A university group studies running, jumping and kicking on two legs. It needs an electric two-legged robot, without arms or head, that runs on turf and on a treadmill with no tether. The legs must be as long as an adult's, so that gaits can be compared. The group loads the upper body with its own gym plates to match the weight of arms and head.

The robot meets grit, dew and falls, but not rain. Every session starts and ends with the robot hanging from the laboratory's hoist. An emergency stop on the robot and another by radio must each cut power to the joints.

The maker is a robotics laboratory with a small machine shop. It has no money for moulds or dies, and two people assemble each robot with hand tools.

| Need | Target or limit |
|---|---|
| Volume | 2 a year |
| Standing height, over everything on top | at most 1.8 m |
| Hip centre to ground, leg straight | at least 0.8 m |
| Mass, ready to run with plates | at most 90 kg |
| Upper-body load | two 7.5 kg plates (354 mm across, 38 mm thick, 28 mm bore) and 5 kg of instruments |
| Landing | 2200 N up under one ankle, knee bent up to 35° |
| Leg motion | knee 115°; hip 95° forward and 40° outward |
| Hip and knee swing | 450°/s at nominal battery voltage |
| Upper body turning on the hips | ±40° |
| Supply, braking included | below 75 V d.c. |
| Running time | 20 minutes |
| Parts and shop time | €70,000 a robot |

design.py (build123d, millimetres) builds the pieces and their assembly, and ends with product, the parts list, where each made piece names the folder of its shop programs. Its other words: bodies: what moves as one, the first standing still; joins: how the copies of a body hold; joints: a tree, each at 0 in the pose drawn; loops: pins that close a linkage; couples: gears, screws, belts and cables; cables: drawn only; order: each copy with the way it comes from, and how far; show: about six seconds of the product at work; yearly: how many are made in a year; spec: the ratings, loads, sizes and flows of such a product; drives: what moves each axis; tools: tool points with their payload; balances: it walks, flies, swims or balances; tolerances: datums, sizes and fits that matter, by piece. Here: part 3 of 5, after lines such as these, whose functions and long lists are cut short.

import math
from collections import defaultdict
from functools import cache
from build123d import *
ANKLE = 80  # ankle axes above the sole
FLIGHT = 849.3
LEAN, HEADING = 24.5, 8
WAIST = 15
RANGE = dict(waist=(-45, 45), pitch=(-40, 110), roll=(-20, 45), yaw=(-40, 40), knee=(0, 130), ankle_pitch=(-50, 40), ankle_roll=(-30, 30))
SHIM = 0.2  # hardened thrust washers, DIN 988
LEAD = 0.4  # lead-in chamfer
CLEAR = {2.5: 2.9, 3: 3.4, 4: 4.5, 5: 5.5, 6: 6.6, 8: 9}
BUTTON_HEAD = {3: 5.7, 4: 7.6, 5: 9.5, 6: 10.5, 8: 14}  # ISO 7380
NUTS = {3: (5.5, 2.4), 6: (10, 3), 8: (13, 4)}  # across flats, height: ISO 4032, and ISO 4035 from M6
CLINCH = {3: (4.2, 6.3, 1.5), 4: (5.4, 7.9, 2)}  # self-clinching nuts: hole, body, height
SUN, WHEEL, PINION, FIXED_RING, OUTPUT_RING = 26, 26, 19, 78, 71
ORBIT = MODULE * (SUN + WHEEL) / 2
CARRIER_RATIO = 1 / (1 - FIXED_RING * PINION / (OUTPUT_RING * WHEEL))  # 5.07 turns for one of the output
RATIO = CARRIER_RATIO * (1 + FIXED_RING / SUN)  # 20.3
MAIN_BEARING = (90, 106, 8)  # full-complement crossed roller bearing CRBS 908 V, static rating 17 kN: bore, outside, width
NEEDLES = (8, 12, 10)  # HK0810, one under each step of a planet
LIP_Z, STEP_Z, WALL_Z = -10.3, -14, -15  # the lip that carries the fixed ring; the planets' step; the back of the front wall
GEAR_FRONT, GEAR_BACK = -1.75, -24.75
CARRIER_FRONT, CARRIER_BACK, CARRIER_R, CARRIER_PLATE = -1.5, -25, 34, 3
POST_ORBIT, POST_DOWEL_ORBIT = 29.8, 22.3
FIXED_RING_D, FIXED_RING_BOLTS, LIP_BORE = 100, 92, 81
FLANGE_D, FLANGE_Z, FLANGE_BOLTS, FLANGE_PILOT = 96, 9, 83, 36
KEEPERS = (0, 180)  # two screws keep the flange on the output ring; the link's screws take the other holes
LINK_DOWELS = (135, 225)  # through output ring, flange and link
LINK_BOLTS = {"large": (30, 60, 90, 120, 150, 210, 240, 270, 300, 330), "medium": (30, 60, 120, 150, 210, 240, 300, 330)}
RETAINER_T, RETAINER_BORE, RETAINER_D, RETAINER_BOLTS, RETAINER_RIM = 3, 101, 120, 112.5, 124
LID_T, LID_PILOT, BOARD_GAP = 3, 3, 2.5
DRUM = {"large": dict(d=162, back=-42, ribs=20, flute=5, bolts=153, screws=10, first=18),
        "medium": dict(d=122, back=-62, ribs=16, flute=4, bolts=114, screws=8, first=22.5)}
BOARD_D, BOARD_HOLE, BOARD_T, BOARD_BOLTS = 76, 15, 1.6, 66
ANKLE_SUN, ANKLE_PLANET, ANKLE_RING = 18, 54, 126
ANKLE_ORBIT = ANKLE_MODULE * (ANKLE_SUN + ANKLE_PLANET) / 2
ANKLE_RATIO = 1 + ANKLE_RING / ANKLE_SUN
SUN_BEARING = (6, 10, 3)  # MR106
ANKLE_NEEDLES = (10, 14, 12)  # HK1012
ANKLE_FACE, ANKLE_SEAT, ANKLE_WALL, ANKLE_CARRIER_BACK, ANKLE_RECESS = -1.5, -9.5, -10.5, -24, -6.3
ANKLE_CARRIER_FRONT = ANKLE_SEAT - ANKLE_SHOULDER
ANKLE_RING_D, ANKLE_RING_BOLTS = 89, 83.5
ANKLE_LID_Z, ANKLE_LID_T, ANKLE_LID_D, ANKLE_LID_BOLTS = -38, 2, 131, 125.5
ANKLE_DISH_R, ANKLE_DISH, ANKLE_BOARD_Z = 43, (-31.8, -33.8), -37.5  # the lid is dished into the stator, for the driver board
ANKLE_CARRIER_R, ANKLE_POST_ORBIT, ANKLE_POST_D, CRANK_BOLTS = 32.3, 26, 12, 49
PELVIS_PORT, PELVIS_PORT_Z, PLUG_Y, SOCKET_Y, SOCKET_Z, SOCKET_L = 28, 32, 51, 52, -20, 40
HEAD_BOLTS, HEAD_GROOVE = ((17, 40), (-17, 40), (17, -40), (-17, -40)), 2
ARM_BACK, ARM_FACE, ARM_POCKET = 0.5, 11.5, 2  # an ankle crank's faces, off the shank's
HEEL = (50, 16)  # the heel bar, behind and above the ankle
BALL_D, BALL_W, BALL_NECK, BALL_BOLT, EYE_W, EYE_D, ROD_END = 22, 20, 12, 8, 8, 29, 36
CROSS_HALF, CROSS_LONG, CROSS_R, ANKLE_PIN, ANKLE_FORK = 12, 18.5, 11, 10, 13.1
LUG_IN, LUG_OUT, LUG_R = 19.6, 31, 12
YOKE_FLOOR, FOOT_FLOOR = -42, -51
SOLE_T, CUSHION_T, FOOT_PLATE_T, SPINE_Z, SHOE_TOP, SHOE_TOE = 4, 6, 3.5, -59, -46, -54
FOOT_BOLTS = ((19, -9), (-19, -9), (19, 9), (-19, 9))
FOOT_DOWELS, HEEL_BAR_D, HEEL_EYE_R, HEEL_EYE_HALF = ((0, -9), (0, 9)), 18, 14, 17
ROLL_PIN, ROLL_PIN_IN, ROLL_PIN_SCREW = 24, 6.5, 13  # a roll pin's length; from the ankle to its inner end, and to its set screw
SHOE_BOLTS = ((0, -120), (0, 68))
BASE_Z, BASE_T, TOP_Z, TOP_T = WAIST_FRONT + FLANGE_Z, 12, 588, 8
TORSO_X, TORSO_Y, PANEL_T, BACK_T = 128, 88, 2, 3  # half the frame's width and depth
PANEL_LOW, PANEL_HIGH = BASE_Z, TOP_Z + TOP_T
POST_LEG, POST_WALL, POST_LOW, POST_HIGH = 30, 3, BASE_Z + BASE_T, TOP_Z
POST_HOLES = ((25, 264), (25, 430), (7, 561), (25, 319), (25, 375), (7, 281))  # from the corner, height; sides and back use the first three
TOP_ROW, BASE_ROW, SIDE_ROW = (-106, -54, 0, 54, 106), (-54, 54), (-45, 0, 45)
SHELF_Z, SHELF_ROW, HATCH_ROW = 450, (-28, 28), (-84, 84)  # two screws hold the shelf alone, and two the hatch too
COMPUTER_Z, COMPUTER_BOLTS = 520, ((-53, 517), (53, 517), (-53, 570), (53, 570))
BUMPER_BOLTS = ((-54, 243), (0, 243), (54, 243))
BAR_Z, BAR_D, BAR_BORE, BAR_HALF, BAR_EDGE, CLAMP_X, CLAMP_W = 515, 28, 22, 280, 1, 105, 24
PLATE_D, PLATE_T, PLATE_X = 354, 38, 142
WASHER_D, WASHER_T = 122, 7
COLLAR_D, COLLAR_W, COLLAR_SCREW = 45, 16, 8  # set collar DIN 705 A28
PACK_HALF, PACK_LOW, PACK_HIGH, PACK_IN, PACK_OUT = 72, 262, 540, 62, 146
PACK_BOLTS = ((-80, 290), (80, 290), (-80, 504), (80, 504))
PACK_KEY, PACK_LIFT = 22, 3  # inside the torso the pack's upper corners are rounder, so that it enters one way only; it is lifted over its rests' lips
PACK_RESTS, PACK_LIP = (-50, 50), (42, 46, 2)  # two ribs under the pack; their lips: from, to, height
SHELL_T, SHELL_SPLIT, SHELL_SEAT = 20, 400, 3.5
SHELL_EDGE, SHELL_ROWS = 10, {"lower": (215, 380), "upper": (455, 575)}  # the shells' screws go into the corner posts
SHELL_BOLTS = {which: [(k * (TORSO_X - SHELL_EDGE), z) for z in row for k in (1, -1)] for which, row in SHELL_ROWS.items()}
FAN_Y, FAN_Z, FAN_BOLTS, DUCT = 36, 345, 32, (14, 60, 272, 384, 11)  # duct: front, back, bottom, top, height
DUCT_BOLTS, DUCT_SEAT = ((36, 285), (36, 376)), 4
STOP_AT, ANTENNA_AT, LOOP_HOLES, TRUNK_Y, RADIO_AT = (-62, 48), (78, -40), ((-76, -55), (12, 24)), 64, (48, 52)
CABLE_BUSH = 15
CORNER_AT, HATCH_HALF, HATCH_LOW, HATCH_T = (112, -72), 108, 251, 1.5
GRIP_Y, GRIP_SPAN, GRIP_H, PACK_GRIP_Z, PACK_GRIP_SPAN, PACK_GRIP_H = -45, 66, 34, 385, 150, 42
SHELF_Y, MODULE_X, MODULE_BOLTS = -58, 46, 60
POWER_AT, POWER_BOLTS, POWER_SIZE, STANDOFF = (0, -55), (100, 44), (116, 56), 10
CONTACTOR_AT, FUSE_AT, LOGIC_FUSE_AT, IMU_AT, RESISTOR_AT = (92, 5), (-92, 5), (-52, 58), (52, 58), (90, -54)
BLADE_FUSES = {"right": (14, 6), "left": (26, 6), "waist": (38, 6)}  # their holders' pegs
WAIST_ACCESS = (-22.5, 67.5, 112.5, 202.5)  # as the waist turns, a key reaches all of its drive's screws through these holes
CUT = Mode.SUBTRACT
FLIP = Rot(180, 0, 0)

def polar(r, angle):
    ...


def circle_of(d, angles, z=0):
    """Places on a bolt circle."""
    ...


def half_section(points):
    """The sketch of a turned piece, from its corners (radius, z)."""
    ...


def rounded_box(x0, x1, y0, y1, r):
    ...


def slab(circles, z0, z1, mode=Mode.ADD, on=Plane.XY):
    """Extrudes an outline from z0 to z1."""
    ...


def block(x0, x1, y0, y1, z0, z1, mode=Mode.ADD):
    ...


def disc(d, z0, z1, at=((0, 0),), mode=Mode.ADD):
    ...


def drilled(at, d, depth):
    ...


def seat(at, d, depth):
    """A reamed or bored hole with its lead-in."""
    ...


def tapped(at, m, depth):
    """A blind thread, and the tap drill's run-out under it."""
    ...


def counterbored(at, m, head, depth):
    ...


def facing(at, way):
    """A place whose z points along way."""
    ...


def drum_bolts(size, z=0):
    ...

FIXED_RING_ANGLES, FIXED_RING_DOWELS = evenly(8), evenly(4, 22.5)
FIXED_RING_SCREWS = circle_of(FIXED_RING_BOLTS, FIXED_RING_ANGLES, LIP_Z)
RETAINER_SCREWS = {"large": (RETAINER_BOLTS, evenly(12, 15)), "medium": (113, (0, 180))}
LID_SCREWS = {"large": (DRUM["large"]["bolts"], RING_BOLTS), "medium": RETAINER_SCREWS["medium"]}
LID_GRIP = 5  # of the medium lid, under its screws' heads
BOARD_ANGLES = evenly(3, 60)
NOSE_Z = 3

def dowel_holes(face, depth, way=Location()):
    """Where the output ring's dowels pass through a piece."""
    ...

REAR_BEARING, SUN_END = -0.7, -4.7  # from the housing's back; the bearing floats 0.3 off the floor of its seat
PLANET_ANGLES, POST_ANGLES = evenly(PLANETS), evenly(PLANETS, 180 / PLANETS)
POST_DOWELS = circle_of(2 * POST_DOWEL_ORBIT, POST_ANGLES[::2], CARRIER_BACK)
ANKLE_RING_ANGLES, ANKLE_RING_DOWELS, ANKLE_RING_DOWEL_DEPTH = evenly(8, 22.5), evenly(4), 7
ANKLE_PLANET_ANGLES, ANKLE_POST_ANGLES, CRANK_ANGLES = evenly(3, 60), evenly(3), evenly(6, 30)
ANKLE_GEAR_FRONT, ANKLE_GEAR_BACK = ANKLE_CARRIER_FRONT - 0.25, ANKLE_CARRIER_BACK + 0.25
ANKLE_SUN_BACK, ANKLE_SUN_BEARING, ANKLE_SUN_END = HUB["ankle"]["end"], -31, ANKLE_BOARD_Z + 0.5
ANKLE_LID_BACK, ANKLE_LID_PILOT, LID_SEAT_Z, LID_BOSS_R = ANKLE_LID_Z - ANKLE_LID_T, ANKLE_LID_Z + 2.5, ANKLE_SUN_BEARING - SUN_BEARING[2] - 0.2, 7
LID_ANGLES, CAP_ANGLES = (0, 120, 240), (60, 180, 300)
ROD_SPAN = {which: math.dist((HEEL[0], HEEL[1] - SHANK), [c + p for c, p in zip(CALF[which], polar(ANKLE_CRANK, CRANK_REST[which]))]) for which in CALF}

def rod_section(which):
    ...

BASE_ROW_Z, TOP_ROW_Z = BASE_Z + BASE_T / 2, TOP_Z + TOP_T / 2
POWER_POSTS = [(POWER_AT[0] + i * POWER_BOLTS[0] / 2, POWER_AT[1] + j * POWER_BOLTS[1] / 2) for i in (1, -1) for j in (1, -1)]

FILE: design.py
UNIT_EARS = {"Contactor": (CONTACTOR_AT, 58, (40, 44, 50)), "Main fuse": (FUSE_AT, 70, (26, 52, 24)),
             "Logic fuse": (LOGIC_FUSE_AT, 32, (14, 22, 16)), "Inertial unit": (IMU_AT, 32, (24, 22, 12)), "Brake resistor": (RESISTOR_AT, 36, (28, 27, 15))}  # place, two M4 screws along y, body


def edge_holes(z, front_row):
    """Where the four panels are screwed to the base or the top: place, thread."""
    return ([(facing((x, -TORSO_Y, z), (0, -1, 0)), 3) for x in front_row] + [(facing((x, TORSO_Y, z), (0, 1, 0)), 4) for x in BASE_ROW]
            + [(facing((k * TORSO_X, y, z), (k, 0, 0)), 4) for k in (1, -1) for y in SIDE_ROW])


@cache
def make_torso_base():
    top = BASE_Z + BASE_T
    with BuildPart() as base:
        slab(rounded_box(-TORSO_X, TORSO_X, -TORSO_Y, TORSO_Y, 1), BASE_Z, top)
        for k in (1, -1):
            slab(rounded_box(*sorted((k * 66, k * (TORSO_X - 13))), 12 - TORSO_Y, TORSO_Y - 13, 10.5), BASE_Z, top - 5, CUT)
        seat([Pos(0, 0, BASE_Z) * FLIP], FLANGE_PILOT, BASE_T)
        counterbored(circle_of(FLANGE_BOLTS, LINK_BOLTS["medium"], top), 4, 5, BASE_T)
        dowel_holes(BASE_Z, BASE_T, FLIP)
        slab([(0, TRUNK_Y - 9, 12), (0, TRUNK_Y + 7, 12)], BASE_Z, top, CUT)
        disc(3, BASE_Z, top, POWER_POSTS, CUT)
        disc(9, BASE_Z, top, [polar(DRUM["medium"]["bolts"] / 2, a) for a in WAIST_ACCESS], CUT)
        disc(4, BASE_Z, top, [(x, y + k * span / 2) for (x, y), span, _ in UNIT_EARS.values() for k in (1, -1)], CUT)
        for m in (3, 4):
            tapped([at for at, size in edge_holes(BASE_ROW_Z, BASE_ROW) if size == m], m, 9.5)
    return base.part


CLAMP_BOLTS = (-20, 20)
RADIO_BOLTS = [(RADIO_AT[0] + k * 20, RADIO_AT[1]) for k in (1, -1)]

@cache
def make_torso_top():
    top = TOP_Z + TOP_T
    with BuildPart() as plate:
        slab(rounded_box(-TORSO_X, TORSO_X, -TORSO_Y, TORSO_Y, 1), TOP_Z, top)
        slab(rounded_box(-CLAMP_X + 16, CLAMP_X - 16, 13 - TORSO_Y, TORSO_Y - 13, 10.5), TOP_Z, top - 3, CUT)
        disc(CLEAR[6], TOP_Z, top, [(k * CLAMP_X, y) for k in (1, -1) for y in CLAMP_BOLTS], CUT)
        disc(CLEAR[5], TOP_Z, top, [(k * GRIP_SPAN / 2, GRIP_Y) for k in (1, -1)], CUT)
        disc(CLEAR[3], TOP_Z, top, RADIO_BOLTS, CUT)
        disc(16.2, TOP_Z, top, [STOP_AT], CUT)
        disc(CABLE_BUSH, TOP_Z, top, LOOP_HOLES, CUT)
        disc(3, TOP_Z, top, [(k * CORNER_AT[0], CORNER_AT[1]) for k in (1, -1)], CUT)
        disc(CLEAR[6], TOP_Z, top, [ANTENNA_AT], CUT)
        for m in (3, 4):
            tapped([at for at, size in edge_holes(TOP_ROW_Z, TOP_ROW) if size == m], m, 9.5)
    return plate.part


POST_TAPS = [at for d, z in (*POST_HOLES, *[(SHELL_EDGE, z) for row in SHELL_ROWS.values() for z in row]) for at in (facing((d, 0, z), (0, -1, 0)), facing((0, d, z), (-1, 0, 0)))]


@cache
def make_corner_post():
    with BuildPart() as post:
        block(0, POST_LEG, 0, POST_LEG, POST_LOW, POST_HIGH)
        block(POST_WALL, POST_LEG, POST_WALL, POST_LEG, POST_LOW, POST_HIGH, CUT)
        drilled(POST_TAPS, 3, POST_WALL)
    return post.part


def post_screws(half, count=3):
    return [(k * (half - d), z) for k in (1, -1) for d, z in POST_HOLES[:count]]


def rows(row, top_row=None):
    return [(x, BASE_ROW_Z) for x in row] + [(x, TOP_ROW_Z) for x in top_row or row]


FAN_SCREWS = [(FAN_Y + k * FAN_BOLTS / 2, FAN_Z + k * FAN_BOLTS / 2) for k in (1, -1)]
HATCH_SCREWS = [(x, z) for x, z in post_screws(TORSO_X, 6) if abs(x) < HATCH_HALF] + [(x, SHELF_Z) for x in HATCH_ROW]
SHELF_SCREWS = [(x, SHELF_Z) for x in SHELF_ROW]
FRONT_SCREWS = [(x, z) for x, z in post_screws(TORSO_X, 6) if abs(x) > HATCH_HALF]
upright = lambda half: rounded_box(-half, half, PANEL_LOW, PANEL_HIGH, 1)
HATCH_SIDE = [(HATCH_HALF - 2, HATCH_LOW + 2, 2), (HATCH_HALF - 2, SHELF_Z - 14, 2), (HATCH_HALF - 20, SHELF_Z + 4, 2)]


def pack_key(room=0, lift=0):
    """The battery's outline inside the torso, or its window."""
    x, low, high = PACK_HALF + room, PACK_LOW - room, PACK_HIGH + room + lift
    return [(6 - x, low + 6, 6), (x - 6, low + 6, 6), (x - PACK_KEY, high - PACK_KEY, PACK_KEY), (PACK_KEY - x, high - PACK_KEY, PACK_KEY)]


# Each panel: outline, thickness, holes by diameter, window.
PANELS = {"front": (upright(TORSO_X + PANEL_T), PANEL_T, {CLEAR[3]: FRONT_SCREWS + HATCH_SCREWS + SHELF_SCREWS + rows(BASE_ROW, TOP_ROW) + list(COMPUTER_BOLTS), CLINCH[3][0]: BUMPER_BOLTS},
                    rounded_box(12 - HATCH_HALF, HATCH_HALF - 12, HATCH_LOW + 10, SHELF_Z - 14, 8)),
          "hatch": (HATCH_SIDE + [(-x, z, r) for x, z, r in HATCH_SIDE[::-1]], HATCH_T, {CLEAR[3]: HATCH_SCREWS, BUTTON_HEAD[3] + 1: SHELF_SCREWS}, None),
          "side": (upright(TORSO_Y), PANEL_T, {CLEAR[3]: post_screws(TORSO_Y) + FAN_SCREWS, CLEAR[4]: rows(SIDE_ROW), BAR_D + 2: [(0, BAR_Z)], 36: [(FAN_Y, FAN_Z)], CLINCH[3][0]: DUCT_BOLTS}, None),
          "back": (upright(TORSO_X + PANEL_T), BACK_T, {CLEAR[3]: post_screws(TORSO_X) + SHELL_BOLTS["lower"] + SHELL_BOLTS["upper"], CLEAR[4]: rows(BASE_ROW), CLINCH[4][0]: PACK_BOLTS}, pack_key(1, PACK_LIFT - 1))}


@cache
def make_panel(which):
    shape, t, holes, window = PANELS[which]
    with BuildPart() as panel:
        slab(shape, 0, t)
        for d, at in holes.items():
            disc(d, 0, t, at, CUT)
        if window:
            slab(window, 0, t, CUT)
    return panel.part


MODULE_SCREWS = [(k * MODULE_X + j * MODULE_BOLTS / 2, SHELF_Y) for k in (1, -1) for j in (1, -1)]


@cache
def make_shelf():
    with BuildPart() as shelf:
        slab(rounded_box(-94, 94, -TORSO_Y, SHELF_Y + 26, 2), SHELF_Z - 4, SHELF_Z + 4)
        block(-100, 100, 12 - TORSO_Y, 0, SHELF_Z - 1, SHELF_Z + 4, CUT)
        disc(CLEAR[3], SHELF_Z - 4, SHELF_Z, MODULE_SCREWS, CUT)
        tapped([facing((x, -TORSO_Y, SHELF_Z), (0, -1, 0)) for x in SHELF_ROW + HATCH_ROW], 3, 8.5)
    return shelf.part


CLAMP_GAP, CLAMP_CAP = 0.5, 19


@cache
def make_bar_hanger():
    """The upper half of a split clamp; z runs along the bar."""
    height = TOP_Z - BAR_Z
    with BuildPart() as hanger:
        slab(rounded_box(-28, 28, CLAMP_GAP, height, 2), -CLAMP_W / 2, CLAMP_W / 2)
        disc(BAR_D, -CLAMP_W / 2, CLAMP_W / 2, mode=CUT)
        slab(rounded_box(-13, 13, 22, height - 8, 7.5), -CLAMP_W / 2, CLAMP_W / 2, CUT)
        tapped([facing((x, height, 0), (0, 1, 0)) for x in CLAMP_BOLTS] + [facing((x, CLAMP_GAP, 0), (0, -1, 0)) for x in CLAMP_BOLTS], 6, 14)
    return hanger.part


@cache
def make_bar_cap():
    with BuildPart() as cap:
        slab(rounded_box(-28, 28, -CLAMP_CAP, -CLAMP_GAP, 2), -CLAMP_W / 2, CLAMP_W / 2)
        disc(BAR_D, -CLAMP_W / 2, CLAMP_W / 2, mode=CUT)
        drilled([facing((x, -CLAMP_CAP, 0), (0, -1, 0)) for x in CLAMP_BOLTS], CLEAR[6], CLAMP_CAP)
    return cap.part


@cache
def make_crossbar():
    with BuildPart() as bar:  # 28 mm, as standard weight plates take
        disc(BAR_D, -BAR_HALF, BAR_HALF)
        chamfer(bar.edges().filter_by(GeomType.CIRCLE), BAR_EDGE)
        disc(BAR_BORE, -BAR_HALF, BAR_HALF, mode=CUT)
        chamfer(bar.edges().filter_by(GeomType.CIRCLE).group_by(SortBy.RADIUS)[0], LEAD)
    return bar.part


SPACER_SECTION = [(BAR_D / 2 + 0.15, 0, LEAD), (30, 0, LEAD), (30, PLATE_X - TORSO_X - PANEL_T, LEAD), (BAR_D / 2 + 0.15, PLATE_X - TORSO_X - PANEL_T, LEAD)]
PLATE_WASHER_SECTION = [(BAR_D / 2 + 0.15, 0, LEAD), (WASHER_D / 2, 0, LEAD), (WASHER_D / 2, WASHER_T, 1), (BAR_D / 2 + 0.15, WASHER_T, LEAD)]


@cache
def make_bar_spacer():
    with BuildPart() as spacer:
        revolve(half_section(SPACER_SECTION), Axis.Z)
    return spacer.part


@cache
def make_plate_washer():
    with BuildPart() as washer:
        revolve(half_section(PLATE_WASHER_SECTION), Axis.Z)
    return washer.part


@cache
def make_set_collar():
    with BuildPart() as collar:
        revolve(half_section([(BAR_D / 2 + 0.02, 0), (COLLAR_D / 2, 0, 1), (COLLAR_D / 2, COLLAR_W, 1), (BAR_D / 2 + 0.02, COLLAR_W)]), Axis.Z)
        drilled([facing((COLLAR_D / 2, 0, COLLAR_W / 2), (1, 0, 0))], COLLAR_SCREW, COLLAR_D / 2)
    return collar.part


@cache
def make_weight_plate():
    with BuildPart() as plate:
        disc(PLATE_D, 0, PLATE_T)
        fillet(plate.edges().filter_by(GeomType.CIRCLE), 4)
        disc(BAR_D + 0.6, 0, PLATE_T, mode=CUT)
    return plate.part


@cache
def make_bumper():
    """The black band on the front panel, with a block at each corner; z = 0 is the panel's face."""
    wide, low = TORSO_X + PANEL_T, PANEL_LOW - 14
    with BuildPart() as bumper:
        slab(rounded_box(-116, 116, PANEL_LOW - 3, 250, 6), 0, 19)
        fillet(bumper.edges().group_by(Axis.Z)[-1], 4)
        slab(rounded_box(-112, 112, PANEL_LOW + 1, 234, 3), 0, 16, CUT)
        for k in (1, -1):
            with BuildPart():
                block(k * 82, k * (wide + 5), low, 205, -38, 22)
                fillet(edges(), 4)
                block(0, k * (wide + 0.3), PANEL_LOW - 0.3, 220, -50, 0, CUT)
        counterbored([Pos(x, y, 19) for x, y in BUMPER_BOLTS], 3, 15, 19)
    return bumper.part


@cache
def make_corner_guard():
    """Takes a fall on the torso's upper front corners."""
    with BuildPart() as guard:
        slab(rounded_box(-19, 19, -19, 19, 5), 0, 13)
        fillet(guard.edges().group_by(Axis.Z)[-1], 3)
        counterbored([Pos(0, 0, 13)], 3, 9, 13)
    return guard.part


@cache
def make_back_shell(which):
    """The black frame round the battery; z = 0 is the back panel's face."""
    wide = TORSO_X + PANEL_T
    low, high = (PANEL_LOW, SHELL_SPLIT - 0.3) if which == "lower" else (SHELL_SPLIT + 0.3, PANEL_HIGH)
    band = (PANEL_LOW, PACK_LOW - 6, 48) if which == "lower" else (PACK_HIGH + 6, PANEL_HIGH, 34)
    with BuildPart() as shell:
        slab(rounded_box(-wide, wide, low, high, 5), 0, SHELL_T)
        chamfer(shell.edges().group_by(Axis.Z)[-1], 2)
        with BuildPart():
            slab(rounded_box(-108, 108, band[0], band[1], 8), 4, band[2])
            fillet(edges().group_by(Axis.Z)[-1], 6)
        with BuildPart(mode=CUT):
            slab(rounded_box(2 - wide, wide - 2, low + 2, high - 2, 3), 0, SHELL_T - 2.5)
            slab(rounded_box(-105.5, 105.5, band[0] + 2.5, band[1] - 2.5, 6), 0, band[2] - 3)
            disc(10, 0, 60, SHELL_BOLTS[which], CUT)
        slab(rounded_box(-PACK_HALF - 17, PACK_HALF + 17, PACK_LOW - 2, PACK_HIGH + PACK_LIFT, 4), 0, 60, CUT)
        for x in PACK_RESTS if which == "lower" else ():  # the pack stands on these with its screws out
            block(x - 4, x + 4, band[1] - 2, PACK_LOW, SHELL_T - 1, PACK_LIP[1])
            block(x - 4, x + 4, PACK_LOW, PACK_LOW + PACK_LIP[2], *PACK_LIP[:2])
        disc(9, 0, 3, rows(BASE_ROW), CUT)  # over the back panel's screws
        counterbored([Pos(x, y, 60) for x, y in SHELL_BOLTS[which]], 3, 60 - SHELL_SEAT, 60)
    return shell.part


@cache
def make_duct():
    """A black hood over a fan, open below; it is symmetric about the fan's upright."""
    y0, y1, z0, z1, t = DUCT
    half = (y1 - y0) / 2
    with BuildPart() as duct:
        slab(rounded_box(-half, half, z0, z1, 4), 0, t)
        fillet(duct.edges().group_by(Axis.Z)[-1], 2.5)
        block(2 - half, half - 2, z0, z1 - 2, 0, t - 2, CUT)
        disc(9, 0, t - 1, [(0, z) for _, z in DUCT_BOLTS])
        counterbored([Pos(0, z, t) for _, z in DUCT_BOLTS], 3, t - DUCT_SEAT, t)
    return duct.part


@cache
def make_handle(span, height):
    """A bought bridge handle with M5 threads in its feet."""
    with BuildPart() as handle:
        with BuildLine() as bow:
            FilletPolyline((-span / 2, 0, 0), (-span / 2, 0, height - 6), (span / 2, 0, height - 6), (span / 2, 0, 0), radius=12)
        with BuildSketch(Plane.XY.offset(0)):
            with Locations((-span / 2, 0)):
                RectangleRounded(12, span / 10 + 8, 5)
        sweep(path=bow.line)
        drilled([Pos(k * span / 2, 0) * FLIP for k in (1, -1)], 5, 11)
    return handle.part


@cache
def make_battery():
    """16 x 4 cells of 21700 in an aluminium case, with a flange and its own handle studs; z = 0 is the back panel's face."""
    face = TORSO_Y + BACK_T
    with BuildPart() as pack:
        slab(rounded_box(-PACK_HALF, PACK_HALF, PACK_LOW, PACK_HIGH, 6), 0, PACK_OUT - face)
        chamfer(pack.edges().group_by(Axis.Z)[-1], 3)
        slab(pack_key(), PACK_IN - face, 0)
        block(-60, 60, PACK_LOW, PACK_LOW + PACK_LIP[2] + 0.5, PACK_LIP[0] - 0.3, PACK_LIP[1] + 1, CUT)  # for the rests' lips
        slab(rounded_box(-PACK_HALF - 15, PACK_HALF + 15, PACK_LOW + 16, PACK_HIGH - 16, 4), 0, 3)
        disc(CLEAR[4], 0, 3, PACK_BOLTS, CUT)
        disc(5, PACK_OUT - face, PACK_OUT - face + 8, [(0, PACK_GRIP_Z + k * PACK_GRIP_SPAN / 2) for k in (1, -1)])
        block(-14, 14, PACK_LOW + 12, PACK_LOW + 26, PACK_IN - face - 10, PACK_IN - face)  # power socket
        disc(16, PACK_OUT - face, PACK_OUT - face + 2, [(44, PACK_HIGH - 26)])  # on and off
    return pack.part


MODULE_CASE = (80, 50, 22, [(k * MODULE_BOLTS / 2, 0) for k in (1, -1)])
CASES = {"Computer": (117, 112, 40, [(x, z - COMPUTER_Z) for x, z in COMPUTER_BOLTS]), "CAN converter": MODULE_CASE, "Logic supply": MODULE_CASE,
         "Radio stop": (56, 36, 18, [(x - RADIO_AT[0], 0) for x, _ in RADIO_BOLTS])}  # length, width, height, threads


@cache
def make_case(which):
    """A boxed electronic unit on z = 0, with M3 threads in its base and a socket at each end."""
    length, width, height, bolts = CASES[which]
    with BuildPart() as case:
        slab(rounded_box(-length / 2, length / 2, -width / 2, width / 2, 3), 0, height)
        drilled([Pos(x, y) * FLIP for x, y in bolts], 3, 8)
        for k in (1, -1):
            block(k * (length / 2 - 6), k * length / 2, -8, 8, height - 11, height - 4, CUT)
    return case.part


@cache
def make_eared_unit(which):
    """A unit that is screwed down by two ears."""
    _, span, (width, length, height) = UNIT_EARS[which]
    with BuildPart() as unit:
        slab([(0, -span / 2, 5), (0, span / 2, 5)], 0, 3)
        slab(rounded_box(-width / 2, width / 2, -length / 2, length / 2, 4), 0, height)
        disc(CLEAR[4], 0, 3, [(0, k * span / 2) for k in (1, -1)], CUT)
        disc(6, height, height + 5, [(0, k * length / 4) for k in (1, -1)])  # terminals
    return unit.part


@cache
def make_fan():
    with BuildPart() as fan:
        slab(rounded_box(-20, 20, -20, 20, 3), 0, 10)
        disc(37, 0, 10, mode=CUT)
        disc(18, 0, 10)
        with Locations((0, 0, 5)), PolarLocations(14, 7):
            Box(10.5, 7, 0.8, rotation=(35, 0, 0))
        disc(3.5, 0, 10, [(i * FAN_BOLTS / 2, j * FAN_BOLTS / 2) for i in (1, -1) for j in (1, -1)], CUT)
    return fan.part


@cache
def make_standoff():
    with BuildPart() as standoff:
        with BuildSketch():
            RegularPolygon(2.75, 6, major_radius=False)
        extrude(amount=STANDOFF)
        disc(3, -6, 0)
        drilled([Pos(0, 0, STANDOFF)], 3, 7)
    return standoff.part


@cache
def make_power_board():
    with BuildPart() as board:
        block(-POWER_SIZE[0] / 2, POWER_SIZE[0] / 2, -POWER_SIZE[1] / 2, POWER_SIZE[1] / 2, 0, BOARD_T)
        disc(3.2, 0, BOARD_T, [(x - POWER_AT[0], y - POWER_AT[1]) for x, y in POWER_POSTS], CUT)
        disc(2.4, 0, BOARD_T, list(BLADE_FUSES.values()), CUT)
    return board.part


@cache
def make_stop_body():
    """Emergency stop for a 16 mm panel hole, with its contact blocks."""
    with BuildPart() as body:
        disc(20, 0, 5)
        disc(16, -9.5, 0)
        block(-5.5, 5.5, -5.5, 5.5, -28, -9.5)
        disc(13.4, -4, 5, mode=CUT)
    return body.part


@cache
def make_stop_head():
    with BuildPart() as head:
        disc(30, 13, 27)
        fillet(head.edges().sort_by(Axis.Z)[-1], 7)
        disc(13.3, 0, 13)
    return head.part


@cache
def make_stop_nut():
    with BuildPart() as nut:
        disc(20, -4, 0)
        disc(16, -4, 0, mode=CUT)
    return nut.part


@cache
def make_antenna():
    with BuildPart() as antenna:
        revolve(half_section([(0, -8), (3, -8), (3, 0), (5, 0), (5, 18), (3, 22), (2, 78, 0.8), (0, 78)]), Axis.Z)
    return antenna.part


@cache
def make_cable_bush():
    with BuildPart() as bush:
        revolve(half_section([(6.5, 1.5, 0.5), (9, 1.5, 0.5), (9, 0), (CABLE_BUSH / 2, 0), (CABLE_BUSH / 2, -3), (CABLE_BUSH / 2 + 0.6, -3), (CABLE_BUSH / 2 - 0.3, -5.5), (6.5, -5.5)]), Axis.Z)
    return bush.part


PORT_RIBS = [corner for z in (3, 6, 9) for corner in ((PELVIS_PORT / 2, z), (PELVIS_PORT / 2 + 0.4, z + 2), (PELVIS_PORT / 2, z + 2))]


@cache
def make_trunk_socket():
    """A moulded junction in the pelvis's back: the trunk comes in, and three leads plug into it. Its ribs grip the port."""
    r = PELVIS_PORT / 2
    with BuildPart() as socket:
        revolve(half_section([(0, 0), (r, 0, 1), *PORT_RIBS, (r, 26), (9, SOCKET_L), (0, SOCKET_L)]), Axis.Z)
    return socket.part


@cache
def make_port_plug():
    """A ribbed blanking plug; it keeps fingers and rain off the hip pitch boards."""
    r = PELVIS_PORT / 2
    with BuildPart() as plug:
        revolve(half_section([(r - 2, 0), (r, 0, 1), *PORT_RIBS, (r, 12), (0, 12), (0, 10), (r - 2, 10)]), Axis.Z)
    return plug.part


# ================================================================ putting it together
# Screws are of class 12.9, button and countersunk ones 10.9, and all are set with medium threadlocker. "glue" on a spline, race, stator or magnet is retaining compound,
# and on a gear cover liquid gasket. Each gear chamber is filled a third with synthetic gear grease, NLGI 1, before its output is closed.
places, bodies, order, motors = defaultdict(list), defaultdict(list), [], {}
joins, joints, loops, couples, drives, cables, screw_sizes = [], [], [], [], [], [], {}
X, Y, Z = Vector(1, 0, 0), Vector(0, 1, 0), Vector(0, 0, 1)
SCREW_KINDS = {"Cap screw": "ISO4762", "Button screw": "ISO7380", "Sunk screw": "ISO10642", "Set screw": "ISO4026"}


def frame(link, origin, x, z):
    return link * Location(Plane(origin, x_dir=x, z_dir=z))


def point(link, p=(0, 0, 0)):
    return [round(v, 4) for v in (link * Pos(*p)).position]


def heading(link, way=Z):
    return [round(v, 7) for v in (link * Pos(*way)).position - link.position]


def turn(axis, angle):
    return Location((0, 0, 0), tuple(axis), angle)


def sided(side, at):
    """A place in the left leg's plates, or its mirror image in the right leg's."""
    plane, other = Plane(at), lambda v: (v.X, v.Y, side * v.Z)
    return Location(Plane(other(plane.origin), x_dir=other(plane.x_dir), z_dir=other(plane.z_dir)))


def place(piece, body, at):
    places[piece].append(at)
    bodies[body].append(f"{piece}-{len(places[piece])}")
    return bodies[body][-1]


def step(steps, copies, way, travel):
    steps.append({"put": copies, "from": way, "travel": travel} if steps else {"put": copies})


def put(steps, piece, body, at, way=Z, travel=120, join=None):
    """Adds a step that puts one copy, or several, from a direction of its own frame; join is (how, to what)."""
    many = at if isinstance(at, list) else [at]
    copies = [place(piece, body, p) for p in many]
    step(steps, copies, heading(many[0], way), travel)
    joins.extend([copy, join[1], join[0]] for copy in copies if join)
    return copies if many is at else copies[0]


def screws(steps, kind, m, length, body, at):
    piece = f"{kind} M{m}x{length}"
    screw_sizes[piece] = f"{SCREW_KINDS[kind]} M{m}x{length}"
    return put(steps, piece, body, at, Z, length + 4)


def group(steps, name, inner_steps, way, travel=160):
    """What was built aside goes in as one."""
    order.append({"group": name, "steps": inner_steps})
    step(steps, ["@" + name], way, travel)


def bearing(steps, name, at, way, outer, inner):
    """outer and inner: the body that each ring belongs to, then the copy that it is fixed to and how; a ring with a body alone slides or is clamped."""
    rings = [place(f"{name} {ring} ring", body, at) for ring, (body, *_) in (("outer", outer), ("inner", inner))]
    step(steps, rings, heading(at, way), 120)
    joins.extend([ring, *fixed] for ring, (_, *fixed) in zip(rings, (outer, inner)) if fixed)
    return rings


def hinge_pin(steps, piece, d, grip, body, at, fork):
    """at: the face of the fork that the head lies on."""
    pin = put(steps, piece, body, at, travel=80, join=("press", fork))
    put(steps, f"Circlip {d}", body, at * Pos(0, 0, -grip - 1.05), -Z, 10, ("snap", pin))


def hinge(name, on, moves, link, axis, **more):
    joints.append({"name": name, "type": "hinge", "on": on, "moves": moves, "at": point(link), "axis": heading(link, axis), **more})


def angle_between(at, out):
    x = heading(at.inverse() * out, X)
    return math.degrees(math.atan2(x[1], x[0]))


def stator_and_rotor(steps, name, size, at, spin, case, housing, winding, rear):
    """Bonds the stator into its housing, and brings in the sun with hub, magnets and rear bearing (its name and height)."""
    title, rotor, rotor_steps = size.capitalize(), name + " rotor", []
    motors[name] = size, case, at
    stator = [place(f"{winding.capitalize()} {part}", case, at) for part in ("stator", "windings")]
    step(steps, stator, heading(at, -Z), 120)
    joins.append([stator[0], housing, "glue"])
    hub = put(rotor_steps, f"{title} rotor hub", rotor, spin)
    magnets = put(rotor_steps, f"{title} magnet ring", rotor, spin, -Z, join=("glue", hub))
    sun = put(rotor_steps, f"{title} sun", rotor, spin, join=("glue", hub))
    bearing(rotor_steps, rear[0], at * Pos(0, 0, rear[1]), -Z, [case], [rotor, sun, "press"])
    group(steps, rotor, rotor_steps, heading(at, -Z))
    return stator[0], magnets, sun


def driver(steps, at, face, case, lid, hollow=False):
    board = at * Pos(0, 0, face) * FLIP
    put(steps, "Gap pad", case, at * Pos(0, 0, face), -Z, 30, ("glue", lid))
    copy = put(steps, "Driver board", case, board, travel=60)
    if hollow:
        put(steps, "Tube bush", case, board * Pos(0, 0, BOARD_T), travel=20, join=("glue", copy))
    screws(steps, "Cap screw", 3, 6, case, [board * p for p in circle_of(BOARD_BOLTS, [-a for a in BOARD_ANGLES], BOARD_T)])


def geared_drive(name, size, at, out, case, output, joint, sense, roll=False):
    """A 20:1 drive. at: its housing; out: its output; sense: 1 if the output turns about +z when the joint opens. Gives its steps and its motor."""
    title, back, angle = size.capitalize(), DRUM[size]["back"], angle_between(at, out)
    rotor, carrier, steps, nest = name + " rotor", name + " carrier", [], []
    spin, cage = at * Rot(0, 0, RATIO * angle + 180 / SUN), at * Rot(0, 0, CARRIER_RATIO * angle)
    planet_ratio = -CARRIER_RATIO * FIXED_RING / WHEEL
    housing = put(steps, "Roll housing" if roll else f"{title} housing", case, at)
    fixed_ring = put(steps, "Fixed ring", case, at, -Z)
    put(steps, "Dowel 4x10", case, [at * p for p in circle_of(FIXED_RING_BOLTS, FIXED_RING_DOWELS, LIP_Z - 10)], travel=30, join=("press", housing))
    screws(steps, "Sunk screw", 4, 12, case, [at * p for p in FIXED_RING_SCREWS])
    put(steps, "Gear cover", case, at, -Z, join=("glue", fixed_ring))
    stator, magnets, sun = stator_and_rotor(steps, name, size, at, spin, case, housing, "roll" if roll else size, ("Rotor bearing", back + REAR_BEARING))
    lid = put(steps, f"{title} lid", case, at, -Z)
    kind, length, grip = ("Sunk screw", 8, LID_T) if size == "large" else ("Cap screw", 10, LID_GRIP)
    screws(steps, kind, 3, length, case, [at * p * FLIP for p in circle_of(*LID_SCREWS[size], back - grip)])

    cage_piece = put(nest, "Carrier", carrier, cage)
    put(nest, "Planet pin 8x30", carrier, [cage * p for p in circle_of(2 * ORBIT, PLANET_ANGLES, CARRIER_BACK - CARRIER_PLATE)], -Z, 40, ("press", cage_piece))
    put(nest, "Dowel 4x10", carrier, [cage * p * Pos(0, 0, -CARRIER_PLATE) for p in POST_DOWELS], -Z, 20, ("press", cage_piece))
    washers = lambda z: put(nest, "Thrust washer 8", carrier, [cage * p for p in circle_of(2 * ORBIT, PLANET_ANGLES, z)], -Z, 40)
    washers(CARRIER_FRONT - SHIM)
    hinge(carrier, case, carrier, at, Z * sense)
    hinge(rotor, case, rotor, at, Z * sense)
    for n, pin in enumerate(circle_of(2 * ORBIT, PLANET_ANGLES), 1):
        planet, there, pair = f"{name} planet {n}", cage * pin * Rot(0, 0, planet_ratio * angle), []
        pinion = put(pair, "Planet pinion", planet, there)
        wheel = put(pair, "Planet wheel", planet, there, -Z, 30, ("glue", pinion))
        for z, way in ((GEAR_FRONT - 0.5 - NEEDLES[2], Z), (GEAR_BACK + 0.5, -Z)):
            put(pair, "Needle cup", planet, there * Pos(0, 0, z), way, 20, ("press", pinion))
        group(nest, planet, pair, heading(at, -Z), 40)
        hinge(planet, carrier, planet, there, Z * sense)
        couples.append({"follows": planet, "drive": carrier, "ratio": planet_ratio / CARRIER_RATIO, "between": [wheel, fixed_ring], "planet": True})
    washers(CARRIER_BACK)
    put(nest, "Carrier plate", carrier, cage, -Z, 30)
    screws(nest, "Sunk screw", 4, 10, carrier, [cage * p * FLIP for p in circle_of(2 * POST_ORBIT, POST_ANGLES, CARRIER_BACK - CARRIER_PLATE)])
    group(steps, carrier, nest, heading(at))
    # The press bears on the sun's open rear end while its two front bearings go on.
    bearing(steps, "Rotor bearing", at * Pos(0, 0, CARRIER_FRONT), Z, [carrier, cage_piece, "glue"], [rotor, sun, "press"])
    bearing(steps, "Nose bearing", at * Pos(0, 0, NOSE_Z), Z, [output], [rotor, sun, "press"])
    put(steps, "Encoder ring", rotor, spin * Pos(0, 0, back + SUN_END), -Z, 60, ("glue", sun))
    driver(steps, at, back - LID_T - BOARD_GAP, case, lid, True)

    pinned = []
    ring = put(pinned, "Output ring", output, out)
    put(pinned, "Dowel 4x22", output, [out * p for p in circle_of(FLANGE_BOLTS, LINK_DOWELS, FLANGE_Z + 4 - 22)], travel=20, join=("press", ring))
    group(steps, name + " ring", pinned, heading(at))
    bearing(steps, "Main bearing", at * Pos(0, 0, -MAIN_BEARING[2]), Z, [case], [output])
    put(steps, f"{title} retainer", case, at)
    screws(steps, "Sunk screw", 3, 8, case, [at * p for p in circle_of(*RETAINER_SCREWS[size], RETAINER_T)])
    nose = []
    flange = put(nose, "Output flange", output, out)
    put(nose, f"{title} cable tube", output, out, join=("glue", flange))
    group(steps, name + " flange", nose, heading(at))
    screws(steps, "Cap screw", 4, 12, output, [out * p for p in circle_of(FLANGE_BOLTS, KEEPERS, FLANGE_Z - 4.5)])
    couples.append({"follows": carrier, "drive": joint, "ratio": CARRIER_RATIO, "between": [pinion, ring], "planet": True})
    couples.append({"follows": rotor, "drive": carrier, "ratio": RATIO / CARRIER_RATIO, "between": [sun, wheel], "planet": True})
    return steps, [stator, magnets]


def through_screws(steps, at, body):
    """Draw a medium drive's retainer, housing and lid onto its seat."""
    screws(steps, "Cap screw", 4, 90, body, [at * p for p in drum_bolts("medium", RETAINER_T)])


def link_screws(steps, size, kind, length, body, out, grip):
    """Draw a link and the flange onto the output ring; grip is the link's thickness under the heads."""
    screws(steps, kind, 4, length, body, [out * p for p in circle_of(FLANGE_BOLTS, LINK_BOLTS[size], FLANGE_Z + grip)])


def drum_seat(steps, at, body):
    put(steps, "Drum seat", body, at)
    screws(steps, "Cap screw", 6, 16, body, [at * Pos(x, y, -2) for x, y in HEAD_BOLTS])


def ankle_drive(steps, name, at, out, case, shank):
    """An 8:1 drive, built into the shank. Gives its motor."""
    rotor, crank, angle, nest = name + " rotor", name + " crank", angle_between(at, out), []
    spin, planet_ratio = at * Rot(0, 0, ANKLE_RATIO * angle + 180 / ANKLE_SUN), -ANKLE_RING / ANKLE_PLANET
    sun, ring = f"Ankle sun-{len(places['Ankle sun']) + 1}", f"Ankle ring-{len(places['Ankle ring']) + 1}"
    hinge(crank, case, crank, at, Z)
    hinge(rotor, case, rotor, at, Z)
    bearing(steps, "Ankle bearing", at * Pos(0, 0, ANKLE_SEAT), -Z, [case], [crank])
    put(steps, "Dowel 3x16", case, [at * p for p in circle_of(ANKLE_RING_BOLTS, ANKLE_RING_DOWELS, -16)], travel=30, join=("press", shank))
    put(steps, "Clamp washer", case, at, -Z)
    carrier, plate_back = put(nest, "Ankle carrier", crank, out), ANKLE_CARRIER_BACK - CARRIER_PLATE
    bearing(nest, "Sun bearing", at * Pos(0, 0, ANKLE_CARRIER_FRONT), -Z, [crank, carrier, "press"], [rotor])
    put(nest, "Planet pin 10x35", crank, [out * p for p in circle_of(2 * ANKLE_ORBIT, ANKLE_PLANET_ANGLES, plate_back)], -Z, 40, ("press", carrier))
    washers = lambda z: put(nest, "Thrust washer 10", crank, [out * p for p in circle_of(2 * ANKLE_ORBIT, ANKLE_PLANET_ANGLES, z)], -Z, 30)
    washers(ANKLE_CARRIER_FRONT - SHIM)
    for n, a in enumerate(ANKLE_PLANET_ANGLES, 1):
        planet, there, pair = f"{name} planet {n}", out * Rot(0, 0, a) * Pos(ANKLE_ORBIT, 0) * Rot(0, 0, planet_ratio * (angle + a)), []
        wheel = put(pair, "Ankle planet", planet, there)
        put(pair, "Ankle needle cup", planet, there * Pos(0, 0, (ANKLE_GEAR_FRONT + ANKLE_GEAR_BACK - ANKLE_NEEDLES[2]) / 2), Z, 20, ("press", wheel))
        group(nest, planet, pair, heading(at, -Z), 30)
        hinge(planet, crank, planet, there, Z)
        couples.append({"follows": planet, "drive": crank, "ratio": planet_ratio, "between": [wheel, ring], "planet": True})
    couples.append({"follows": rotor, "drive": crank, "ratio": ANKLE_RATIO, "between": [sun, wheel], "planet": True})
    washers(ANKLE_CARRIER_BACK)
    put(nest, "Ankle carrier plate", crank, out, -Z, 30)
    screws(nest, "Sunk screw", 4, 10, crank, [out * p * FLIP for p in circle_of(2 * ANKLE_POST_ORBIT, ANKLE_POST_ANGLES, plate_back)])
    group(steps, name + " carrier", nest, heading(at, -Z))
    put(steps, "Ankle ring", case, at, -Z)
    screws(steps, "Sunk screw", 3, 16, case, [at * p for p in circle_of(ANKLE_RING_BOLTS, ANKLE_RING_ANGLES)])
    put(steps, "Ankle gear cover", case, at, -Z, join=("glue", ring))
    put(steps, "Ankle crank", crank, out)
    screws(steps, "Cap screw", 5, 16, crank, [out * p for p in circle_of(CRANK_BOLTS, CRANK_ANGLES, ARM_FACE - 5)])
    stator, magnets, _ = stator_and_rotor(steps, name, "ankle", at, spin, case, shank, "ankle", ("Sun bearing", ANKLE_SUN_BEARING - SUN_BEARING[2]))
    lid = put(steps, "Ankle lid", case, at, -Z)
    screws(steps, "Cap screw", 3, 8, case, [at * p * FLIP for p in circle_of(ANKLE_LID_BOLTS, LID_ANGLES, ANKLE_LID_BACK)])
    put(steps, "Encoder disc", rotor, spin * Pos(0, 0, ANKLE_SUN_END), -Z, 60, ("glue", sun))
    driver(steps, at, ANKLE_BOARD_Z, case, lid)
    put(steps, "Calf cap", case, at, -Z, 60)
    screws(steps, "Cap screw", 3, 10, case, [at * p * FLIP for p in circle_of(ANKLE_LID_BOLTS, CAP_ANGLES, ANKLE_LID_BACK - 1.5)])
    return [stator, magnets]

def foot_steps(hand, foot, cross):
    steps, body, centre = [], hand + " foot", []
    plate = put(steps, "Foot plate", body, foot)
    put(steps, "Shoe", body, foot)
    screws(steps, "Cap screw", 3, 10, body, [foot * Pos(x, y, SPINE_Z + 3) for x, y in SHOE_BOLTS])
    cushion = put(steps, "Cushion", body, foot * Pos(0, 0, SOLE_T - ANKLE), -Z, join=("glue", plate))
    put(steps, "Sole", body, foot * Pos(0, 0, -ANKLE), -Z, join=("glue", cushion))
    put(steps, "Dowel 5x16", body, [foot * Pos(x, y, FOOT_FLOOR - 8) for x, y in FOOT_DOWELS], join=("press", plate))
    yoke = put(steps, "Foot yoke", body, foot)
    screws(steps, "Cap screw", 5, 20, body, [foot * Pos(x, y, YOKE_FLOOR) for x, y in FOOT_BOLTS])
    put(steps, "Heel bar", body, frame(foot, (0, *HEEL), Y, X), join=("press", yoke))
    for k in (1, -1):
        bush = place("Ankle bush", body, foot * facing((0, k * LUG_IN, 0), -Y * k))
        steps.append({"put": [bush], "path": [heading(foot, -Y * k * 12), heading(foot, Z * 60)]})
        joins.append([bush, yoke, "press"])
    spider = put(centre, "Ankle cross", hand + " cross", cross)
    for k in (1, -1):
        put(centre, "Ankle bush", hand + " cross", cross * facing((k * CROSS_HALF, 0, 0), X * k), travel=20, join=("press", spider))
    group(steps, hand + " cross", centre, heading(foot, X), 60)
    for k in (1, -1):
        put(steps, "Roll pin", hand + " cross", cross * facing((0, k * ROLL_PIN_IN, 0), Y * k), travel=80, join=("press", spider))
    screws(steps, "Set screw", 4, 6, hand + " cross", [cross * Pos(0, k * ROLL_PIN_SCREW, 10.5) for k in (1, -1)])
    return steps


def ankle_rod(steps, name, which, pin, heel, crank_body, foot_body):
    """pin and heel: the places of its two balls, z outward."""
    along = (heel.position - pin.position).normalized()
    across = Vector(*heading(pin))
    across, half, parts = (across - along * across.dot(along)).normalized(), rod_section(which)[0][1], []
    middle = frame(Location(), (pin.position + heel.position) / 2, across, along)
    put(parts, "Long rod" if which == "upper" else "Short rod", name, middle)
    for ball, body, way in ((pin, crank_body, -1), (heel, foot_body, 1)):
        end = middle if way > 0 else middle * FLIP
        put(parts, "Lock nut", name, end * Pos(0, 0, ROD_SPAN[which] / 2 - ROD_END - NUTS[8][1]), travel=20)
        step(parts, [place("Rod end", name, frame(Location(), ball.position, -along * way, across)), place("Rod end ball", body, ball)], heading(end), 20)
    group(steps, name, parts, heading(pin), 60)
    for ball, body in ((pin, crank_body), (heel, foot_body)):
        screws(steps, "Cap screw", BALL_BOLT, 30, body, ball * Pos(0, 0, BALL_W / 2))
    joints.append({"name": name, "type": "ball", "on": crank_body, "moves": name, "at": point(pin), "axis": heading(middle)})
    loops.append({"between": [name, foot_body], "at": point(heel), "axis": heading(heel), "type": "ball"})


def travel_of(axis, drawn):
    return [limit - drawn for limit in RANGE[axis]]


def rate(joint, motor, size, **more):
    rated, peak, speed = RATING[size]
    drives.append({"joint": joint, "by": motor, "rated": rated, "peak": peak, "speed": speed, **more})


# The ankle's rating is that of one drive; the two rods make 280 to 380 N m of it in pitch, and 130 to 370 in roll
# At 50 A the air gaps carry 47 kPa (large), 55 (roll), 31 (medium) and 61 (ankle). Standing on one leg takes 108 N m of the hip roll drive.
RATING = {"large": (90, 320, 573), "roll": (110, 320, 573), "medium": (50, 180, 860), "ankle": (45, 176, 1146)}  # N m, N m at 50 A, degrees a second at 67.2 V
pelvis = Pos(0, 0, FLIGHT) * Rot(0, LEAN, 0) * Rot(0, 0, HEADING)
links = {"pelvis": pelvis, "torso": pelvis * Rot(0, 0, WAIST)}
main = []
